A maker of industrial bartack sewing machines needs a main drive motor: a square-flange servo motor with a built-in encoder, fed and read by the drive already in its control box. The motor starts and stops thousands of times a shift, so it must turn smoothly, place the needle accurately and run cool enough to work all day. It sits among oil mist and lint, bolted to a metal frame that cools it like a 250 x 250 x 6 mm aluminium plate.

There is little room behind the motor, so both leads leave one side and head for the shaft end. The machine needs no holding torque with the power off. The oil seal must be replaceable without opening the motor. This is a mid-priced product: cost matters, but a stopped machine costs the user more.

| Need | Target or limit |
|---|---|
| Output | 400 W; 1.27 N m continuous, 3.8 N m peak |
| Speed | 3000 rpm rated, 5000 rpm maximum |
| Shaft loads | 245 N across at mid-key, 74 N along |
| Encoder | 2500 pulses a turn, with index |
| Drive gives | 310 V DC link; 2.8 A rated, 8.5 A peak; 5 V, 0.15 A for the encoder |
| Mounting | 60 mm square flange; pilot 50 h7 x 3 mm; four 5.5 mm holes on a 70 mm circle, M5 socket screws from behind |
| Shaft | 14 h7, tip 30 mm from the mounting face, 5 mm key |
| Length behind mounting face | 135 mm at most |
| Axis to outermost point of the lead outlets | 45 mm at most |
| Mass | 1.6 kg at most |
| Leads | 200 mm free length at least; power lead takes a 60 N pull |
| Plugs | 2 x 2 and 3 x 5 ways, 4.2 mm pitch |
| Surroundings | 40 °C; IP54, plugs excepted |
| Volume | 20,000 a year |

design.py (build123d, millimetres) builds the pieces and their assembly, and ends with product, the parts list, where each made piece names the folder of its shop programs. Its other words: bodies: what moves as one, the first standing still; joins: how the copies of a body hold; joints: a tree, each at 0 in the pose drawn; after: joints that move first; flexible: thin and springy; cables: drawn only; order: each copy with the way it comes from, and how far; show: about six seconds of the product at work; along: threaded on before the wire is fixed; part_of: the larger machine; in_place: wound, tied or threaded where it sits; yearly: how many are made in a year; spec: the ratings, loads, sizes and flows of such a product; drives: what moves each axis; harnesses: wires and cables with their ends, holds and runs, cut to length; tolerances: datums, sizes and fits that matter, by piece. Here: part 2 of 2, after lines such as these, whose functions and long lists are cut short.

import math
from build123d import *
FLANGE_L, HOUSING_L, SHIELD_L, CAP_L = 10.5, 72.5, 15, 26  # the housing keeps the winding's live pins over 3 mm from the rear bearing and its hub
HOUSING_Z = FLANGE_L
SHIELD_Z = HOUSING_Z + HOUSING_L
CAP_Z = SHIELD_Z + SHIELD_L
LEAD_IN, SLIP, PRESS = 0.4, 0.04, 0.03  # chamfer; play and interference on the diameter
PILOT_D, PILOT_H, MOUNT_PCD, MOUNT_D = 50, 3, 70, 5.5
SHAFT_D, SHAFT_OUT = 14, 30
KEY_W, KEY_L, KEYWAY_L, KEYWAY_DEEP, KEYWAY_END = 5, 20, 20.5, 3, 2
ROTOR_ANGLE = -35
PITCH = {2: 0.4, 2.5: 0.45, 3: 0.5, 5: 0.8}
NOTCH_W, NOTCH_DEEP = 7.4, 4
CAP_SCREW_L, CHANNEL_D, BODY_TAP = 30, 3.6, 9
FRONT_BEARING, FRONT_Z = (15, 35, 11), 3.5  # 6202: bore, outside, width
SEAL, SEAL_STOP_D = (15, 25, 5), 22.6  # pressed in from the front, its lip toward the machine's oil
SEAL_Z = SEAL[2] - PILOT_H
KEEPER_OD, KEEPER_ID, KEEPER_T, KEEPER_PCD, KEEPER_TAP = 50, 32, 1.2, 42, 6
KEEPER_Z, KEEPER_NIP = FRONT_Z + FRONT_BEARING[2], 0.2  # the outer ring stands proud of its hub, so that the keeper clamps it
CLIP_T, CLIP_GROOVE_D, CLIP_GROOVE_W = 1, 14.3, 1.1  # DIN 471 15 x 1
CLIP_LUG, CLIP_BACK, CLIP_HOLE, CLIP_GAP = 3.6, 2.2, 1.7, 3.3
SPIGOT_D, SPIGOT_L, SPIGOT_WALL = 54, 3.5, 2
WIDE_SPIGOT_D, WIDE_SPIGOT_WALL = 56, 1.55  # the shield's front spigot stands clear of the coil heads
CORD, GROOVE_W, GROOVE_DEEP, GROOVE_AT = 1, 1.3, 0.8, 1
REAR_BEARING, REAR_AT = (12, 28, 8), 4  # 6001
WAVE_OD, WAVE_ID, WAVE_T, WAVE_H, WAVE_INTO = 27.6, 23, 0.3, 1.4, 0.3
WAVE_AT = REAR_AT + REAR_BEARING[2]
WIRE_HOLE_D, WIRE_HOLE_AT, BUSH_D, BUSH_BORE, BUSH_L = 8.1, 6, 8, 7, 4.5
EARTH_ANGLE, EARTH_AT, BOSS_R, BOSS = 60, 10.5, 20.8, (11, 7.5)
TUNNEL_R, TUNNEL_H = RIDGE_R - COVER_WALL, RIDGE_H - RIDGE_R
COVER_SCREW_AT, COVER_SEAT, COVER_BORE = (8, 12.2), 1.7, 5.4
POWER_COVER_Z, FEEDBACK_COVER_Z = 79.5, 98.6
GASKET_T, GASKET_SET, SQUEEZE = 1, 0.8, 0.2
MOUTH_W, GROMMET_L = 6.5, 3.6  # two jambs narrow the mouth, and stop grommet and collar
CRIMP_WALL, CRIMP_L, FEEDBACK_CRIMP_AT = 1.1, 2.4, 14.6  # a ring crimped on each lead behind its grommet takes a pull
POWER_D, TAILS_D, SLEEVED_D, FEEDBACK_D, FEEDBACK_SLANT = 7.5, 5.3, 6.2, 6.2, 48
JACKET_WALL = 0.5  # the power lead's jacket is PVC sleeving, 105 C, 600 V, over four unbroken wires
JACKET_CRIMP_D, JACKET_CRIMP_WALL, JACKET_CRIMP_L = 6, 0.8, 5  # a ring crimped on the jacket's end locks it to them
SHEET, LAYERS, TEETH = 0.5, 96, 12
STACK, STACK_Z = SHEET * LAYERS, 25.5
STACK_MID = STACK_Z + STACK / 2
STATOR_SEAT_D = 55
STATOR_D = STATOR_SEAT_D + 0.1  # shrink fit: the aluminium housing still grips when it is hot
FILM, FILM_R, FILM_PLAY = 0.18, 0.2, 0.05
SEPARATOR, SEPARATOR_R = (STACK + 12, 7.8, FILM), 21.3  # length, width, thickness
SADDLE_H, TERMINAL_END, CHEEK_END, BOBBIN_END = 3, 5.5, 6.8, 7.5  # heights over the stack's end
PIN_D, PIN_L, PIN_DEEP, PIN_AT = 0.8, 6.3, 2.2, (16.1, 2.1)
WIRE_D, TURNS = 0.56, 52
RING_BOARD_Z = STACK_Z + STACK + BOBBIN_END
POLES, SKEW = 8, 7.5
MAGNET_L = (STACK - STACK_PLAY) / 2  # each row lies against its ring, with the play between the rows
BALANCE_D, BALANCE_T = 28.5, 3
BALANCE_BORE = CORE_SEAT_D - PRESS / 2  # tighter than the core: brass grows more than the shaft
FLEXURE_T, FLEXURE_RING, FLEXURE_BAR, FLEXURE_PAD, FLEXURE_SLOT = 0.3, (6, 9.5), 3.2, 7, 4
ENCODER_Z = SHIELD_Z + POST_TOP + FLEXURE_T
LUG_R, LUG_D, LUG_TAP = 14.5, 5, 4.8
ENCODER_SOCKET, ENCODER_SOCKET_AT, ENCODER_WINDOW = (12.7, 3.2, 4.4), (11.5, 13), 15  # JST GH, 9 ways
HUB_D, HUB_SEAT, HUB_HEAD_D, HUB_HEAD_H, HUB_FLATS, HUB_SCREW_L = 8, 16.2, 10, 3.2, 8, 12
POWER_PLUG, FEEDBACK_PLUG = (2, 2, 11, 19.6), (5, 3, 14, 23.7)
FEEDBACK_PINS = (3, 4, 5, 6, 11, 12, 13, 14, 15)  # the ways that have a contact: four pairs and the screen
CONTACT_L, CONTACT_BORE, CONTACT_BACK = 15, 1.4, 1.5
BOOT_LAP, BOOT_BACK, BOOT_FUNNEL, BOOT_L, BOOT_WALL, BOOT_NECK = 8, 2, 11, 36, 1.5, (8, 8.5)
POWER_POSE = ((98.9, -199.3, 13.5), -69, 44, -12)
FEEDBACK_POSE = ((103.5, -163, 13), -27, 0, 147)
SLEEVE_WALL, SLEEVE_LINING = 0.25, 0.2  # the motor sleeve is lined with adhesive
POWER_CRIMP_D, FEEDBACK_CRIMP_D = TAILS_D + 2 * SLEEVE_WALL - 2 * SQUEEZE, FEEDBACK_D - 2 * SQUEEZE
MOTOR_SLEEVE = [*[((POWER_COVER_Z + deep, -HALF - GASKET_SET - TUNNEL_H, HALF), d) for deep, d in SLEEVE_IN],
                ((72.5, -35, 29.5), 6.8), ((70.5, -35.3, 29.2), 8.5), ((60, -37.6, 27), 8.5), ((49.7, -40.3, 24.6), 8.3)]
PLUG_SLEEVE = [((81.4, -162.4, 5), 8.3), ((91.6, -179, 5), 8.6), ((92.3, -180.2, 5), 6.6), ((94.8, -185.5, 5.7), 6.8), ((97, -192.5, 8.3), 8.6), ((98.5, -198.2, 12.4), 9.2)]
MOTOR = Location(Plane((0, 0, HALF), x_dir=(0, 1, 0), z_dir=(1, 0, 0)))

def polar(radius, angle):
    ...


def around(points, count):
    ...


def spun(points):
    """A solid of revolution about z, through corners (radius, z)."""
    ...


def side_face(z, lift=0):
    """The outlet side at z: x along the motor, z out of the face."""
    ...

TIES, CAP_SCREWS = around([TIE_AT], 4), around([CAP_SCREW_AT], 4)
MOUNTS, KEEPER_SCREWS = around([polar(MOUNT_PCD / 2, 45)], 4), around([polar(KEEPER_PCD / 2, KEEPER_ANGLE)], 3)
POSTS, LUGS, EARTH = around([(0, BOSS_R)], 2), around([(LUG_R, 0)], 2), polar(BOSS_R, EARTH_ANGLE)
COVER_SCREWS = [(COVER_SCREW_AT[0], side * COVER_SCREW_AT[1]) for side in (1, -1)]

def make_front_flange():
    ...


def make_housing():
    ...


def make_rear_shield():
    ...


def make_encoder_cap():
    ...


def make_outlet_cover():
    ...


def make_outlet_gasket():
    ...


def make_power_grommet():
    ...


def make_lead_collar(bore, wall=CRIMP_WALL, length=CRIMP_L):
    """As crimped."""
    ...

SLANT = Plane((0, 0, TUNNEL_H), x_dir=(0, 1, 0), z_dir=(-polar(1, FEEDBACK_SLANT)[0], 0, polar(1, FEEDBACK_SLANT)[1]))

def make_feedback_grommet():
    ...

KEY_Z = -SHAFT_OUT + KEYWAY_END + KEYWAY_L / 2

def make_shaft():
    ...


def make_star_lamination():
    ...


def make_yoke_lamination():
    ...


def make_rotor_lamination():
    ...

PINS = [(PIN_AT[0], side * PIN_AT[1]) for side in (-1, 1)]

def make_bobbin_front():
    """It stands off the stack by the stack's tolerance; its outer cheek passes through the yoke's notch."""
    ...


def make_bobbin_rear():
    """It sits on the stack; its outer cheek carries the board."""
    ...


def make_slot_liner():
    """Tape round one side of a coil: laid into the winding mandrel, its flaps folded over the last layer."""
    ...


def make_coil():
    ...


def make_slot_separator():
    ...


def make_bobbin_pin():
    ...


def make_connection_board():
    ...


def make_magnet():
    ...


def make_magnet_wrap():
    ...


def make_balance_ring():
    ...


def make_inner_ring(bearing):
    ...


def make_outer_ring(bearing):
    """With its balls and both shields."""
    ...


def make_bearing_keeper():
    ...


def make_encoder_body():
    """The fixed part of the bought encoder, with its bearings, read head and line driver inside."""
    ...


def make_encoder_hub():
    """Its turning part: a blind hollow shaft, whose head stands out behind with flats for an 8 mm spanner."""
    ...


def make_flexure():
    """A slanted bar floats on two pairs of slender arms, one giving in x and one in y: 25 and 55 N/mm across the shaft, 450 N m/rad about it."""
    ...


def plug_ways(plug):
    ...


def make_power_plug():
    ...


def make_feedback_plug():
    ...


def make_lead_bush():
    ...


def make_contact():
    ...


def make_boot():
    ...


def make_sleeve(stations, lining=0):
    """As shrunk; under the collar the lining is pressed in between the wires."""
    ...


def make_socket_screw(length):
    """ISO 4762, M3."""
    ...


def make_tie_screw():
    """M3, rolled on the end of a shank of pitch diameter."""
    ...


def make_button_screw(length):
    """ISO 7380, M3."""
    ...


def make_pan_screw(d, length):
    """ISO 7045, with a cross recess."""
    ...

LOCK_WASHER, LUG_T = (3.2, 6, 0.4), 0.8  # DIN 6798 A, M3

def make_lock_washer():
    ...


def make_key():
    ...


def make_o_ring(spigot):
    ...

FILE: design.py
def make_shaft_seal():
    r, room, w = SEAL[0] / 2, (SEAL[1] - SEAL[0]) / 2, SEAL[2]
    case = [(0.93, 0), (1, 0.1), (1, 0.9), (0.93, 1), (0.76, 1), (0.72, 0.95), (0.72, 0.28)]
    lip = [(0.3, 0.28), (0.25, 0.42), (0.4, 0.6), (0.36, 0.88), (0.3, 0.95), (0.23, 0.95), (0, 0.72), (0.2, 0.28), (0.22, 0)]
    return spun([(r + a * room, b * w) for a, b in case + lip])


def make_circlip():
    inner, across = CLIP_GROOVE_D / 2, CLIP_GAP / 2 + CLIP_HOLE
    with BuildPart() as clip:
        with BuildSketch():
            with Locations((0, 0.2 * CLIP_BACK)):
                Circle(inner + 0.8 * CLIP_BACK)
            Rectangle(CLIP_GAP + 4 * CLIP_HOLE, inner + CLIP_LUG, align=(Align.CENTER, Align.MAX))
            Circle(inner + CLIP_LUG, mode=Mode.INTERSECT)
            Circle(inner, mode=Mode.SUBTRACT)
            Rectangle(CLIP_GAP, 2 * inner, align=(Align.CENTER, Align.MAX), mode=Mode.SUBTRACT)
            with Locations(*[(side * across, -inner - 1.2) for side in (-1, 1)]):
                Circle(CLIP_HOLE / 2, mode=Mode.SUBTRACT)
        extrude(amount=CLIP_T)
    return clip.part


def make_wave_washer():
    swing = (WAVE_H + WAVE_INTO - WAVE_T) / 2
    rims = [Edge.make_spline([(*polar(d / 2, a), swing + polar(swing, 3 * a)[0]) for a in range(0, 360, 10)], periodic=True) for d in (WAVE_ID, WAVE_OD)]
    with BuildPart() as washer:
        extrude(Face.make_surface_from_curves(*rims), amount=WAVE_T, dir=(0, 0, 1))
    return washer.part


def at(z, angle=0, xy=(0, 0)):
    """A place in the motor's frame."""
    return MOTOR * Pos(*xy, z) * Rot(0, 0, angle)


def on_side(z, lift=GASKET_SET):
    return MOTOR * Location(side_face(z, lift))


def lying(point, heading, rise, roll):
    return Pos(*point) * Rot(0, 0, heading) * Rot(0, 90 - rise, 0) * Rot(0, 0, 90 + roll)


def spot(place, *point):
    return [round(v, 3) for v in (place * Pos(*point)).position]


def way(place, *vector):
    return [round(v, 4) for v in (place * Pos(*vector)).position - place.position]


FLIP = Rot(180, 0, 0)
POWER_END, FEEDBACK_END = lying(*POWER_POSE), lying(*FEEDBACK_POSE)
COVERS_Z = (POWER_COVER_Z, FEEDBACK_COVER_Z)
TOOTH_ANGLES = [360 * k / TEETH for k in range(TEETH)]
GROOVE_MID = GROOVE_AT + GROOVE_W / 2
REGISTER_AT = SPIGOT_L - 2 * LEAD_IN  # the land of a spigot that centres it
POWER_OUTLET, FEEDBACK_OUTLET = on_side(POWER_COVER_Z) * Pos(0, 0, TUNNEL_H) * Rot(0, 90, 0), on_side(FEEDBACK_COVER_Z) * Location(SLANT)
# The power lead's jacket fills the motor sleeve from its mouth up to its shoulder.
SLEEVE_SHOULDER, SLEEVE_MIDDLE, SLEEVE_MOUTH = (Vector(point) for point, _ in MOTOR_SLEEVE[-3:])
JACKET_END, BOND_AT = Location(Plane(SLEEVE_SHOULDER, z_dir=SLEEVE_MIDDLE - SLEEVE_SHOULDER)), JACKET_CRIMP_L + 1

if __name__ == "__main__":
    star, yoke, core = make_star_lamination(), make_yoke_lamination(), make_rotor_lamination()
    bobbin_front, bobbin_rear, liner = make_bobbin_front(), make_bobbin_rear(), make_slot_liner()
    coil, pin, separator, magnet = make_coil(), make_bobbin_pin(), make_slot_separator(), make_magnet()
    cover, gasket, balance, contact, o_ring = make_outlet_cover(), make_outlet_gasket(), make_balance_ring(), make_contact(), make_o_ring(SPIGOT_D)
    tie_screw, cap_screw, keeper_screw = make_tie_screw(), make_socket_screw(CAP_SCREW_L), make_button_screw(6)
    cover_screw, post_screw, foot_screw = make_pan_screw(2.5, 6), make_pan_screw(2.5, 5), make_pan_screw(2, 4)
    assembly = Compound(children=[
        at(HOUSING_Z) * make_housing(),  # Housing-1
        at(0) * make_front_flange(),  # Front flange-1
        at(SHIELD_Z) * make_rear_shield(),  # Rear shield-1
        at(CAP_Z) * make_encoder_cap(),  # Encoder cap-1
        *[at(NOTCH_DEEP, 0, p) * FLIP * tie_screw for p in TIES],  # Tie screw
        *[at(CAP_Z + CAP_L - NOTCH_DEEP, 0, p) * cap_screw for p in CAP_SCREWS],  # Cap screw
        at(HOUSING_Z + GROOVE_MID) * o_ring,  # Flange O-ring-1
        at(SHIELD_Z - GROOVE_MID) * make_o_ring(WIDE_SPIGOT_D),  # Shield O-ring-1
        at(CAP_Z + GROOVE_MID) * o_ring,  # Cap O-ring-1
        *[on_side(z) * cover for z in COVERS_Z],  # Outlet cover
        *[on_side(z, 0) * gasket for z in COVERS_Z],  # Outlet gasket
        *[on_side(z) * Pos(x, y, COVER_SEAT) * cover_screw for z in COVERS_Z for x, y in COVER_SCREWS],  # Cover screw
        on_side(SHIELD_Z + WIRE_HOLE_AT, -BUSH_L) * make_lead_bush(),  # Lead bush-1
        on_side(POWER_COVER_Z) * make_power_grommet(),  # Power grommet-1
        on_side(FEEDBACK_COVER_Z) * make_feedback_grommet(),  # Feedback grommet-1
        POWER_OUTLET * Pos(0, 0, GROMMET_L) * make_lead_collar(POWER_CRIMP_D),  # Power collar-1
        JACKET_END * make_lead_collar(JACKET_CRIMP_D, JACKET_CRIMP_WALL, JACKET_CRIMP_L),  # Jacket collar-1
        FEEDBACK_OUTLET * Pos(0, 0, -FEEDBACK_CRIMP_AT - CRIMP_L) * make_lead_collar(FEEDBACK_CRIMP_D),  # Feedback collar-1
        *[at(STACK_Z + k * SHEET) * yoke for k in range(LAYERS)],  # Yoke lamination
        *[at(STACK_Z + k * SHEET) * star for k in range(LAYERS)],  # Star lamination
        *[at(STACK_Z, a) * FLIP * bobbin_front for a in TOOTH_ANGLES],  # Bobbin front
        *[at(STACK_Z + STACK, a) * bobbin_rear for a in TOOTH_ANGLES],  # Bobbin rear
        *[at(STACK_MID, a) * Rot(side, 0, 0) * liner for a in TOOTH_ANGLES for side in (0, 180)],  # Slot liner
        *[at(STACK_MID, a) * coil for a in TOOTH_ANGLES],  # Coil
        *[at(STACK_Z + STACK + TERMINAL_END - PIN_DEEP, 0, p) * pin for p in around(PINS, TEETH)],  # Bobbin pin
        *[at(STACK_MID, a + 180 / TEETH) * Location(Plane((SEPARATOR_R, -SEPARATOR[2] / 2, 0), x_dir=(0, 0, 1), z_dir=(0, 1, 0))) * separator for a in TOOTH_ANGLES],  # Slot separator
        at(RING_BOARD_Z) * make_connection_board(),  # Connection board-1
        at(SHIELD_Z + EARTH_AT, 0, EARTH) * FLIP * make_lock_washer(),  # Earth washer-1
        at(SHIELD_Z + EARTH_AT - LOCK_WASHER[2] - LUG_T, 0, EARTH) * FLIP * make_pan_screw(3, 6),  # Earth screw-1
        at(0, ROTOR_ANGLE) * make_shaft(),  # Shaft-1
        at(KEY_Z, ROTOR_ANGLE) * Pos(SHAFT_D / 2 - KEYWAY_DEEP, 0, 0) * Rot(0, 90, 0) * make_key(),  # Key-1
        *[(at(STACK_Z + k * SHEET) if k < LAYERS / 2 else at(STACK_Z + (k + 1) * SHEET, SKEW) * FLIP) * core for k in range(LAYERS)],  # Rotor lamination
        *[at(STACK_Z + row * (STACK - MAGNET_L), row * SKEW + 360 * k / POLES) * magnet for row in (0, 1) for k in range(POLES)],  # Magnet
        at(STACK_Z) * make_magnet_wrap(),  # Magnet wrap-1
        *[at(z) * balance for z in (STACK_Z - BALANCE_T, STACK_Z + STACK)],  # Balance ring
        at(FRONT_Z) * make_inner_ring(FRONT_BEARING),  # Front bearing inner-1
        at(FRONT_Z) * make_outer_ring(FRONT_BEARING),  # Front bearing outer-1
        at(FRONT_Z - CLIP_T) * make_circlip(),  # Circlip-1
        at(SEAL_Z) * FLIP * make_shaft_seal(),  # Shaft seal-1
        at(KEEPER_Z) * make_bearing_keeper(),  # Bearing keeper-1
        *[at(KEEPER_Z + KEEPER_T, 0, p) * keeper_screw for p in KEEPER_SCREWS],  # Keeper screw
        at(SHIELD_Z + REAR_AT) * make_inner_ring(REAR_BEARING),  # Rear bearing inner-1
        at(SHIELD_Z + REAR_AT) * make_outer_ring(REAR_BEARING),  # Rear bearing outer-1
        at(SHIELD_Z + WAVE_AT - WAVE_INTO / 2) * make_wave_washer(),  # Wave washer-1
        at(ENCODER_Z - FLEXURE_T) * make_flexure(),  # Encoder flexure-1
        *[at(ENCODER_Z, 0, p) * post_screw for p in POSTS],  # Flexure screw
        *[at(ENCODER_Z - FLEXURE_T, 0, p) * FLIP * foot_screw for p in LUGS],  # Encoder foot screw
        at(ENCODER_Z) * make_encoder_body(),  # Encoder body-1
        at(ENCODER_Z) * make_encoder_hub(),  # Encoder hub-1
        at(ENCODER_Z + HUB_SEAT) * make_socket_screw(HUB_SCREW_L),  # Hub screw-1
        Pos(*MOTOR_SLEEVE[0][0]) * make_sleeve(MOTOR_SLEEVE, SLEEVE_LINING),  # Motor sleeve-1
        Pos(*PLUG_SLEEVE[0][0]) * make_sleeve(PLUG_SLEEVE),  # Plug sleeve-1
        POWER_END * make_power_plug(),  # Power plug-1
        *[POWER_END * Pos(x, y, POWER_PLUG[3] - CONTACT_BACK - CONTACT_L) * contact for x, y in plug_ways(POWER_PLUG)],  # Power contact
        FEEDBACK_END * make_feedback_plug(),  # Feedback plug-1
        *[FEEDBACK_END * Pos(x, y, FEEDBACK_PLUG[3] - CONTACT_BACK - CONTACT_L) * contact for k, (x, y) in enumerate(plug_ways(FEEDBACK_PLUG), 1) if k in FEEDBACK_PINS],  # Feedback contact
        FEEDBACK_END * make_boot(),  # Boot-1
    ])


def copies(name, count, first=1):
    return [f"{name}-{k}" for k in range(first, first + count)]


def put(names, side=None, travel=0):
    step = {"put": [names] if isinstance(names, str) else names}
    return step | {"from": side, "travel": travel} if side else step


def stacked(names):
    return [put(names[0]), *[put(name, REAR, 5) for name in names[1:]]]


def in_plug_sleeve(depth):
    return tuple(Vector(PLUG_SLEEVE[0][0]) + depth * PLUG_SLEEVE_WAY)


def made(folder, material, finish):
    return {"folder": folder, "material": material, "finish": finish}


def fit(d, z, size):
    """The ISO 286 band of a diameter about the piece's axis."""
    return {"at": [d / 2, 0, z], "size": size}


def bearing_ring(name, sizes, grams):
    return {"bought": "deep-groove ball bearing {}, {} x {} x {}".format(name, *sizes), "material": "steel", "finish": "bright steel", "grams": grams}


FRONT, REAR, SIDE = [-1, 0, 0], [1, 0, 0], [0, -1, 0]
YOKES, STARS, CORES = (copies(f"{name} lamination", LAYERS) for name in ("Yoke", "Star", "Rotor"))
BOBBIN_FRONTS, BOBBIN_REARS, LINERS = copies("Bobbin front", TEETH), copies("Bobbin rear", TEETH), copies("Slot liner", 2 * TEETH)
COILS, BOBBIN_PINS, MAGNETS = copies("Coil", TEETH), copies("Bobbin pin", 2 * TEETH), copies("Magnet", 2 * POLES)
SEPARATORS, POWER_CONTACTS, FEEDBACK_CONTACTS = copies("Slot separator", TEETH), copies("Power contact", 4), copies("Feedback contact", len(FEEDBACK_PINS))
LOCKED = [("Tie screw", 4, "Rear shield-1"), ("Cap screw", 4, "Rear shield-1"), ("Keeper screw", 3, "Front flange-1"), ("Hub screw", 1, "Shaft-1"),
          ("Flexure screw", 2, "Rear shield-1"), ("Encoder foot screw", 2, "Encoder body-1")]
BLACK, IRON = "#2b2b30 paint", "electrical steel M400-50A"
PACKS = [CORES[:LAYERS // 2], CORES[LAYERS // 2:]]
ENCODER = "hollow-shaft servo encoder 35 mm, bore 6, 2500 lines with index and 8-pole UVW, wire-saving RS-422, 5 V 0.15 A, case on way 9, to 120 C"

PLUG_SLEEVE_WAY = (Vector(PLUG_SLEEVE[1][0]) - PLUG_SLEEVE[0][0]).normalized()
POWER_CURVE = Spline(SLEEVE_MIDDLE, SLEEVE_MOUTH, (24, -46, 22), (5, -65, 25), (6, -92, 25), (20, -115, 21), (41, -131, 13), (64, -145, 7), PLUG_SLEEVE[0][0],
                     tangents=(SLEEVE_MOUTH - SLEEVE_MIDDLE, PLUG_SLEEVE_WAY))
POWER_WAY = [spot(Pos(POWER_CURVE @ (k / 50)), 0, 0, 0) for k in range(50)]
FEEDBACK_WAY = [(92, -41, 26), (79, -47, 23), (64, -48, 21), (50, -48, 18), (35, -49, 17), (22, -56, 20), (15, -69, 22), (15, -84, 22), (22, -97, 20), (32, -107, 18), (41, -119, 16), (51, -130, 15), (62, -139, 14)]
PHASES = [("U", "red"), ("V", "white"), ("W", "black"), ("PE", "green-yellow")]
# Each two in turn are a twisted pair; FG is the screen's drain wire, sleeved where the jacket is off
SIGNALS = [("+5V", "red"), ("GND", "black"), ("A+", "blue"), ("A-", "brown"), ("B+", "green"), ("B-", "orange"), ("Z+", "yellow"), ("Z-", "white"), ("FG", "grey")]
RATED_AMPS, SIGNAL_AMPS = 2.8, [0.15] * 2 + [0.02] * 6 + [0]

product = {
    "name": "AC servo motor with encoder, 60 mm flange, 400 W",
    "yearly": 20000,
    "pieces": {
        "Housing": made("housing", "aluminium 6063-T6", BLACK),
        "Front flange": made("front_flange", "aluminium A380", BLACK),
        "Rear shield": made("rear_shield", "aluminium A380", BLACK),
        "Encoder cap": made("encoder_cap", "aluminium A380", BLACK),
        "Outlet cover": made("outlet_cover", "PA6-GF30 V0", "#26262a plastic"),
        "Outlet gasket": made("outlet_gasket", "rubber NBR", "black rubber"),
        "Power grommet": made("power_grommet", "rubber NBR", "black rubber"),
        "Feedback grommet": made("feedback_grommet", "rubber NBR", "black rubber"),
        "Yoke lamination": made("yoke_lamination", IRON, "steel"),
        "Star lamination": made("star_lamination", IRON, "steel"),
        "Rotor lamination": made("rotor_lamination", IRON, "steel"),
        "Bobbin front": made("bobbin_front", "PBT-GF30 V0", "#e6dcc0 plastic"),
        "Bobbin rear": made("bobbin_rear", "PBT-GF30 V0", "#e6dcc0 plastic"),
        "Slot separator": made("slot_separator", "PET", "#f1ead2 plastic"),  # class F film, PET faced with aramid paper
        "Connection board": made("connection_board", "FR4", "green plastic"),
        "Shaft": made("shaft", "steel C45", "bright steel"),
        "Balance ring": made("balance_ring", "brass C360", "brass"),
        "Bearing keeper": made("bearing_keeper", "steel DC01", "zinc steel"),
        "Encoder flexure": made("encoder_flexure", "stainless spring steel 301", "stainless steel"),
        "Boot": made("boot", "TPE", "#626366 plastic"),
        "Coil": {"bought": f"self-bonding enamelled copper winding wire {WIRE_D} mm, 0.62 overall, class F, {TURNS} turns", "material": "copper", "finish": "copper", "grams": 14.5},
        "Slot liner": {"bought": f"class F slot insulation tape, aramid paper on PET, {FILM} x 53, 20 mm off the reel", "material": "PET", "finish": "#f1ead2 plastic", "grams": 0.22},
        "Bobbin pin": {"bought": f"tinned brass terminal pin {PIN_D} x {PIN_L}, knurled end", "material": "brass", "finish": "tin", "grams": 0.02},
        "Magnet": {"bought": "NdFeB N45SH arc magnet 9.2 x 23.6 x 3.35, nickel plated", "material": "NdFeB", "finish": "nickel", "grams": 4.5},
        "Magnet wrap": {"bought": "glass-fibre epoxy banding tape 0.15 mm", "material": "glass fibre", "finish": "#c9bd84 plastic", "grams": 1.3},
        "Encoder body": {"bought": ENCODER, "material": "aluminium", "finish": "aluminium", "grams": 24,
                         "threads": [{"male": False, "d": 2, "pitch": PITCH[2], "from": [x, y, 0], "to": [x, y, LUG_TAP]} for x, y in LUGS]},
        "Encoder hub": {"bought": ENCODER, "material": "brass", "finish": "brass", "grams": 5},
        "Front bearing inner": bearing_ring("6202-2Z/C3", FRONT_BEARING, 13),
        "Front bearing outer": bearing_ring("6202-2Z/C3", FRONT_BEARING, 32),
        "Rear bearing inner": bearing_ring("6001-2Z/C3", REAR_BEARING, 6),
        "Rear bearing outer": bearing_ring("6001-2Z/C3", REAR_BEARING, 16),
        "Shaft seal": {"bought": "rotary shaft seal 15 x 25 x 5, type A, fkm", "material": "rubber", "finish": "black rubber", "grams": 4},
        "Circlip": {"bought": "shaft circlip DIN 471 15 x 1, groove 14.3 x 1.1", "material": "spring steel", "finish": "blackened spring steel", "grams": 0.7},
        "Wave washer": {"bought": "wave spring washer for bearing 6001, 27.6 x 23 x 0.3, free height 2.6, 40 N at 1.4", "material": "spring steel", "finish": "bright steel", "grams": 0.4, "flexible": True},
        "Key": {"bought": "parallel key DIN6885 A 5 x 5 x 20, steel C45", "material": "steel C45", "finish": "bright steel", "grams": 3.7},
        "Flange O-ring": {"bought": "ORING 52x1"},
        "Shield O-ring": {"bought": "ORING 54x1"},
        "Cap O-ring": {"bought": "ORING 52x1"},
        "Tie screw": made("tie_screw", "bolt steel 23MnB4", "blackened steel"),
        "Cap screw": {"bought": f"ISO4762 M3x{CAP_SCREW_L}", "finish": "blackened steel"},
        "Cover screw": {"bought": "ISO7045 M2.5x6", "finish": "blackened steel"},
        "Keeper screw": {"bought": "ISO7380 M3x6"},
        "Earth screw": {"bought": "ISO7045 M3x6"},
        "Earth washer": {"bought": "serrated lock washer DIN 6798 A 3.2", "material": "spring steel", "finish": "zinc steel", "grams": 0.05},
        "Flexure screw": {"bought": "ISO7045 M2.5x5"},
        "Encoder foot screw": {"bought": "ISO7045 M2x4"},
        "Hub screw": {"bought": f"ISO4762 M3x{HUB_SCREW_L}"},
        "Power plug": {"bought": "Mini-Fit plug housing 2x2, 600 V 9 A", "material": "PA6", "finish": "#efede2 plastic", "grams": 1.2},
        "Feedback plug": {"bought": "Mini-Universal MATE-N-LOK plug housing, 15 ways", "material": "PA6", "finish": "#efeadc plastic", "grams": 4},
        "Motor sleeve": {"bought": "adhesive-lined heat-shrink sleeve 10/5, 38 long", "material": "polyolefin", "finish": "#222226 plastic", "grams": 0.3, "flexible": True},
        "Plug sleeve": {"bought": "heat-shrink sleeve 10/5, 42 long", "material": "polyolefin", "finish": "#222226 plastic", "grams": 0.4, "flexible": True},
        "Lead bush": {"bought": "insulating nylon tube 8 x 7, 4.5 long", "material": "PA6", "finish": "white plastic", "grams": 0.06},
        **{f"{lead} collar": {"bought": "aluminium crimp ring 8.4 x 6.4 x 2.4", "material": "aluminium", "finish": "aluminium", "grams": 0.15} for lead in ("Power", "Feedback")},
        "Jacket collar": {"bought": "aluminium crimp ring 9 x 7.7 x 5", "material": "aluminium", "finish": "aluminium", "grams": 0.23},
        "Power contact": {"bought": "Mini-Fit crimp socket contact for 0.75 mm2, 9 A", "material": "brass", "finish": "tin", "grams": 0.15},
        "Feedback contact": {"bought": "Mini-Universal MATE-N-LOK crimp socket contact for 0.14 mm2", "material": "brass", "finish": "tin", "grams": 0.15},
    },
    "bodies": {
        "frame": ["Housing-1"],
        "rotor": ["Shaft-1", "Key-1", *CORES, *MAGNETS, "Magnet wrap-1", *copies("Balance ring", 2), "Front bearing inner-1", "Rear bearing inner-1", "Circlip-1",
                  "Encoder hub-1", "Hub screw-1"],
    },
    "joins": [
        *[[a, b, "glue"] for stack in (YOKES, STARS, *PACKS) for a, b in zip(stack, stack[1:])],  # bonding varnish on the strip
        *[[name, "Housing-1", "press"] for name in YOKES],  # the housing is heated to 180 C and shrunk on
        *[[a, b, "press"] for a, b in zip(STARS, YOKES)],  # the notches carry the torque
        *[[name, STARS[-1], "glue"] for name in BOBBIN_REARS],  # impregnating varnish, which also bonds the liners to their slots
        *[[name, ends[k // 2], "glue"] for k, name in enumerate(LINERS) for ends in (BOBBIN_FRONTS, BOBBIN_REARS)],
        *[[a, b, "glue"] for a, b in zip(SEPARATORS, LINERS[::2])],  # impregnating varnish
        *[[a, b, "tie"] for a, b in zip(COILS, BOBBIN_REARS)],
        *[[name, other, how] for k, name in enumerate(BOBBIN_PINS) for other, how in ((BOBBIN_REARS[k // 2], "press"), (COILS[k // 2], "solder"), ("Connection board-1", "solder"))],
        *[[name, "Shaft-1", "press"] for name in (*CORES, *copies("Balance ring", 2), "Front bearing inner-1", "Rear bearing inner-1", "Key-1")],
        *[[name, f"Balance ring-{k // POLES + 1}", "glue"] for k, name in enumerate(MAGNETS)],  # bedded in epoxy along the core as well as against the ring
        *[["Magnet wrap-1", name, "glue"] for name in MAGNETS],
        ["Shaft seal-1", "Front flange-1", "press"],
        ["Lead bush-1", "Rear shield-1", "glue"],
        ["Circlip-1", "Shaft-1", "snap"],
        *[[name, into, "glue"] for screw, count, into in LOCKED for name in copies(screw, count)],  # medium-strength threadlocker
        ["Power collar-1", "Motor sleeve-1", "crimp"],
        *[[name, "Power plug-1", "press"] for name in POWER_CONTACTS],  # pushed in until their lances latch
        *[[name, "Feedback plug-1", "press"] for name in FEEDBACK_CONTACTS],  # pushed in until their lances latch
        ["Boot-1", "Feedback plug-1", "press"],
    ],

    # The shrink fit and the balance rings grip hot and cold; the registers keep the shaft square to the mounting face.
    "tolerances": {
        "Housing": {"features": [fit(STATOR_SEAT_D, STACK_MID - HOUSING_Z, "JS7"), fit(SPIGOT_D, REGISTER_AT, "JS7"), fit(WIDE_SPIGOT_D, HOUSING_L - REGISTER_AT, "JS7")]},
        "Yoke lamination": {"features": [fit(STATOR_D, SHEET / 2, "js6")]},
        "Front flange": {"features": [fit(PILOT_D, -PILOT_H / 2, "h7"), fit(SPIGOT_D - SLIP, FLANGE_L + REGISTER_AT, "js7")]},
        "Rear shield": {"features": [fit(WIDE_SPIGOT_D - SLIP, -REGISTER_AT, "js7")]},
        "Shaft": {"features": [fit(SHAFT_D, KEYWAY_END / 2 - SHAFT_OUT, "h7")]},
        "Balance ring": {"features": [fit(BALANCE_BORE, BALANCE_T / 2, "JS7")]},
    },
    "joints": [{"name": "shaft", "type": "hinge", "on": "frame", "moves": "rotor", "at": spot(MOTOR, 0, 0, FRONT_Z), "axis": REAR}],
    # Direct drive: 400 W at the rated 3000 rpm, and 5000 rpm at most; the rotor's inertia is 0.33 kg cm2.
    "drives": [{"joint": "shaft", "by": ["Coil-1", "Magnet-1"], "rated": 1.27, "peak": 3.8, "speed": 18000, "brake": False}],
    "order": [
        # Two ends and two liners make a bobbin on the winding mandrel.
        *[{"group": f"tooth coil {k + 1}", "steps": [
            put(BOBBIN_REARS[k]),
            put(BOBBIN_PINS[2 * k:2 * k + 2], REAR, 8),
            put(LINERS[2 * k:2 * k + 2], FRONT, 8),
            put(BOBBIN_FRONTS[k], FRONT, 8),
            {"put": [COILS[k]], "in_place": "wound"}]} for k in range(TEETH)],
        *[{"group": f"rotor pack {k}", "steps": stacked(pack)} for k, pack in enumerate(PACKS, 1)],
        {"group": "yoke", "steps": stacked(YOKES)},
        {"group": "stator", "steps": [
            *stacked(STARS),
            *[put(f"@tooth coil {k + 1}", way(MOTOR, *polar(1, a), 0), 15) for k, a in enumerate(TOOTH_ANGLES)],
            put("@yoke", FRONT, 60),
            put(SEPARATORS, REAR, 60),
            put("Connection board-1", REAR, 10)]},  # it comes with its tails soldered and trimmed; then varnished, baked, and ground inside and outside
        {"group": "flange", "steps": [put("Front flange-1"), put("Flange O-ring-1", REAR, 10)]},
        {"group": "rotor", "steps": [
            put("Shaft-1"),
            *[put(name, REAR, 90) for name in ("Balance ring-1", "@rotor pack 1", "@rotor pack 2", "Balance ring-2")],
            *[put(name, way(MOTOR, *polar(1, SKEW * (k // POLES) + 360 * k / POLES), 0), 10) for k, name in enumerate(MAGNETS)],
            {"put": ["Magnet wrap-1"], "in_place": "wound"},
            put(["Front bearing inner-1", "Front bearing outer-1"], FRONT, 50),
            put("Circlip-1", FRONT, 40),
            put(["Rear bearing inner-1", "Rear bearing outer-1"], REAR, 30),
            put("@flange", FRONT, 50),
            put("Bearing keeper-1", REAR, 97),
            put(copies("Keeper screw", 3), REAR, 102)]},
        {"group": "encoder", "steps": [
            put(["Encoder body-1", "Encoder hub-1"]),
            put("Encoder flexure-1", FRONT, 5),
            put(copies("Encoder foot screw", 2), FRONT, 10)]},
        {"group": "shield", "steps": [
            put("Rear shield-1"),
            put("Lead bush-1", SIDE, 10),
            put("Cap O-ring-1", REAR, 10),
            *[put(name, FRONT, 20) for name in ("Shield O-ring-1", "Wave washer-1", "Earth washer-1", "Earth screw-1")]]},  # with the earth tail's lug
        {"group": "power plug", "steps": [put("Power plug-1"), put(POWER_CONTACTS, way(POWER_END, 0, 0, -1), 25)]},
        {"group": "feedback plug", "steps": [put("Feedback plug-1"), put(FEEDBACK_CONTACTS, way(FEEDBACK_END, 0, 0, -1), 25), put("Boot-1", way(FEEDBACK_END, 0, 0, -1), 15)]},
        put("Housing-1"),
        put("@stator", REAR, 65),
        put("@rotor", FRONT, 102),
        put("@shield", REAR, 35),  # the four tails, as long as the whole lead and still without jacket or contacts, are drawn out through the bush as it closes
        put(copies("Tie screw", 4), FRONT, 97),
        # Jacket, sleeves, grommets, collars and boot are threaded on their leads before the ends are made off, and only seated at these steps
        {"put": ["Jacket collar-1"], "in_place": "threaded"},
        {"put": ["Motor sleeve-1", "Plug sleeve-1"], "in_place": "threaded"},
        {"put": ["Power collar-1"], "in_place": "threaded"},
        put("@power plug", [0, 0, 1], 30),
        *[put(name, SIDE, 15) for name in ("Outlet gasket-1", "Power grommet-1", "Outlet cover-1", copies("Cover screw", 2))],
        put("@encoder", REAR, 20),
        put(copies("Flexure screw", 2), REAR, 30),
        # Phasing: 1 A from U to V pulls the rotor to a pole; a spanner turns the hub to the index, and holds it while the screw is tightened with the drive end clamped.
        put("Hub screw-1", REAR, 20),
        put("@feedback plug", [0, 0, 1], 30),
        {"group": "cap", "steps": [put("Encoder cap-1"), put("Feedback grommet-1", FRONT, 20), put("Feedback collar-1", way(FEEDBACK_OUTLET, 0, 0, -1), 5)]},
        put("@cap", REAR, 30),
        put(copies("Cap screw", 4), REAR, 35),
        *[put(name, SIDE, 15) for name in ("Outlet gasket-2", "Outlet cover-2", copies("Cover screw", 2, 3))],
        put("Shaft seal-1", FRONT, 35),  # over a fitting cone that covers the keyway
        put("Key-1", way(MOTOR, *polar(1, ROTOR_ANGLE), 0), 10),
    ],
    # Supply: the host's servo drive gives three phases from a 310 V link, 2.8 A rated and 8.5 A peak, and 5 V, 0.15 A for the encoder.
    # Winding: drive > power plug (1 earth, 2 U, 3 V, 4 W) > silicone wires of the power lead > J1 of the connection board > four coils a phase > star point.
    # Earth: power plug > silicone wire > ring lug on the rear shield. No PVC enters the winding's room; heat leaves through core, housing and flange.
    # A pull on the power lead: jacket > jacket collar and bonded motor sleeve > power collar > grommet > the cover's jambs.
    # Encoder: drive > feedback plug > feedback lead > the encoder's socket. There is no brake; fuses and the stop circuit are the host's.
    # Screen: the drive's frame ground > way 15 of the feedback plug > copper braid and drain wire > way 9 of the encoder's socket > its case.
    # At power-up the encoder sends U, V and W on the three pairs, and from then on A, B and Z.
    "harnesses": [
        {"name": "Power lead", "after": "Tie screw-4",
         "ends": {"board": {"board": "Connection board-1", "ref": "J1", "out": REAR, "after": "Connection board-1"},
                  "earth": {"on": "Earth screw-1", "by": "ring M3", "at": spot(MOTOR, *EARTH, SHIELD_Z + EARTH_AT - LOCK_WASHER[2]), "out": way(MOTOR, *polar(1, EARTH_ANGLE + 105), 0), "row": FRONT, "after": "Earth screw-1"},
                  "plug": {"on": "Power plug-1", "drawn": "Power plug-1", "by": "Mini-Fit 2x2", "at": spot(POWER_END, 0, 0, 0), "out": way(POWER_END, 0, 0, -1), "row": way(POWER_END, 1, 0, 0), "fitted_in_place": True}},
         "holds": {"fork": {"at": spot(MOTOR, -26.5, 0, SHIELD_Z + WIRE_HOLE_AT + 0.5), "along": SIDE},
                   "collar": {"by": "Motor sleeve-1", "at": spot(POWER_OUTLET, 0, 0, GROMMET_L + CRIMP_L / 2), "along": FRONT},  # where the collar is crimped over it
                   "near": {"at": spot(JACKET_END, 0, 0, 0), "along": way(JACKET_END, 0, 0, 1)},  # the jacket begins, pressed down on the wires
                   "jacket": {"by": "Jacket collar-1", "at": spot(JACKET_END, 0, 0, JACKET_CRIMP_L / 2), "along": way(JACKET_END, 0, 0, 1)},
                   "bond": {"by": "Motor sleeve-1", "at": spot(JACKET_END, 0, 0, BOND_AT), "along": way(JACKET_END, 0, 0, 1)},  # from here to its mouth
                   "sleeve": {"by": "Plug sleeve-1", "at": in_plug_sleeve(3), "along": tuple(PLUG_SLEEVE_WAY)},
                   "far": {"at": in_plug_sleeve(18), "along": tuple(PLUG_SLEEVE_WAY)},  # the jacket's other end
                   "waist": {"by": "Plug sleeve-1", "at": PLUG_SLEEVE[3][0], "along": tuple(Vector(PLUG_SLEEVE[4][0]) - PLUG_SLEEVE[2][0])}},
         "runs": [["board", 31.5, spot(MOTOR, *polar(BOSS_R, 205), SHIELD_Z + 8), "fork"], ["earth", 37, *[spot(MOTOR, *polar(BOSS_R, a), SHIELD_Z + 8.5) for a in (125, 155)], "fork"],
                  ["fork", 11.5, "collar", 13.9, "near"],
                  {"via": ["near", JACKET_CRIMP_L / 2, "jacket", BOND_AT - JACKET_CRIMP_L / 2, "bond"], "cover": f"grey sleeve {TAILS_D}"},
                  {"via": ["bond", 209, *POWER_WAY, "sleeve", 15, "far"], "cover": f"grey sleeve {POWER_D - 2 * JACKET_WALL}", "dressed": True},
                  ["far", 9, "waist", 17, "plug"]],
         "wires": [[net, "earth.1" if net == "PE" else f"board.{k}", f"plug.{k % 4 + 1}", f"0.75 mm2 {colour} silicone", 0 if net == "PE" else RATED_AMPS] for k, (net, colour) in enumerate(PHASES, 1)]},
        {"name": "Feedback lead", "after": "@cap",
         "ends": {"encoder": {"on": "Encoder body-1", "by": f"JST GH {len(SIGNALS)}", "at": spot(at(ENCODER_Z), 0, *ENCODER_SOCKET_AT), "out": way(MOTOR, 0, 1, 0), "row": SIDE, "after": "Hub screw-1"},
                  "near": {"by": "strip", "at": spot(FEEDBACK_OUTLET, 0, 0, -FEEDBACK_CRIMP_AT - CRIMP_L - 1), "along": way(FEEDBACK_OUTLET, 0, 0, 1)},
                  "far": {"by": "strip", "at": spot(FEEDBACK_END, 0, 0, -15), "along": way(FEEDBACK_END, 0, 0, -1)},
                  "plug": {"on": "Feedback plug-1", "drawn": "Feedback plug-1", "by": "Mini-Fit 3x5", "at": spot(FEEDBACK_END, 0, 0, 0), "out": way(FEEDBACK_END, 0, 0, -1), "row": way(FEEDBACK_END, 1, 0, 0), "fitted_in_place": True}},
         "holds": {"collar": {"by": "Feedback collar-1", "at": spot(FEEDBACK_OUTLET, 0, 0, -FEEDBACK_CRIMP_AT - CRIMP_L / 2), "along": way(FEEDBACK_OUTLET, 0, 0, 1)},
                   "grommet": {"by": "Feedback grommet-1", "at": spot(FEEDBACK_OUTLET, 0, 0, -5), "along": way(FEEDBACK_OUTLET, 0, 0, 1)},
                   "boot": {"by": "Boot-1", "at": spot(FEEDBACK_END, 0, 0, 3 - BOOT_L), "along": way(FEEDBACK_END, 0, 0, 1)}},
         "runs": [{"via": ["encoder", 42, *[spot(MOTOR, *polar(22, a), z) for a, z in ((110, 115), (135, 116), (160, 116))], "near"], "cover": "twisted"},
                  ["near", 2.2, "collar", 10.8, "grommet", 198, *FEEDBACK_WAY, "boot", 18, "far", 15, "plug"]],
         "wires": [[net, *ends, f"0.14 mm2 {colour}", SIGNAL_AMPS[k - 1]] for k, (net, colour) in enumerate(SIGNALS, 1)
                   for ends in ((f"encoder.{k}", f"near.{k}"), (f"far.{k}", f"plug.{FEEDBACK_PINS[k - 1]}"))],
         "cables": [{"kind": "4x2x0.14 screened twisted-pair grey PVC cable with drain wire", "d": FEEDBACK_D, "from": "near", "to": "far", "cores": [[net, str(k), str(k), colour, SIGNAL_AMPS[k - 1]] for k, (net, colour) in enumerate(SIGNALS, 1)]}]},
    ],
    "show": [{"move": {"shaft": 180}, "seconds": 1}, {"move": {"shaft": 1440}, "seconds": 2.5, "steady": True}, {"move": {"shaft": 1620}, "seconds": 1}, {"move": {"shaft": 1080}, "seconds": 1.5}],
    "part_of": "bartack sewing machine",
    "spec": {"grams": 1415, "volts": 220, "watts": 400, "mates": [["Front flange-1", "PCD 70"]],
             "loads": [{"on": "Shaft-1", "newtons": 245, "way": [0, 0, -1], "at": spot(MOTOR, 0, 0, KEY_Z)}, {"on": "Shaft-1", "newtons": 74, "way": REAR, "at": spot(MOTOR, 0, 0, -SHAFT_OUT)},
                       {"joint": "shaft", "newton_metres": 3.8}]},
}
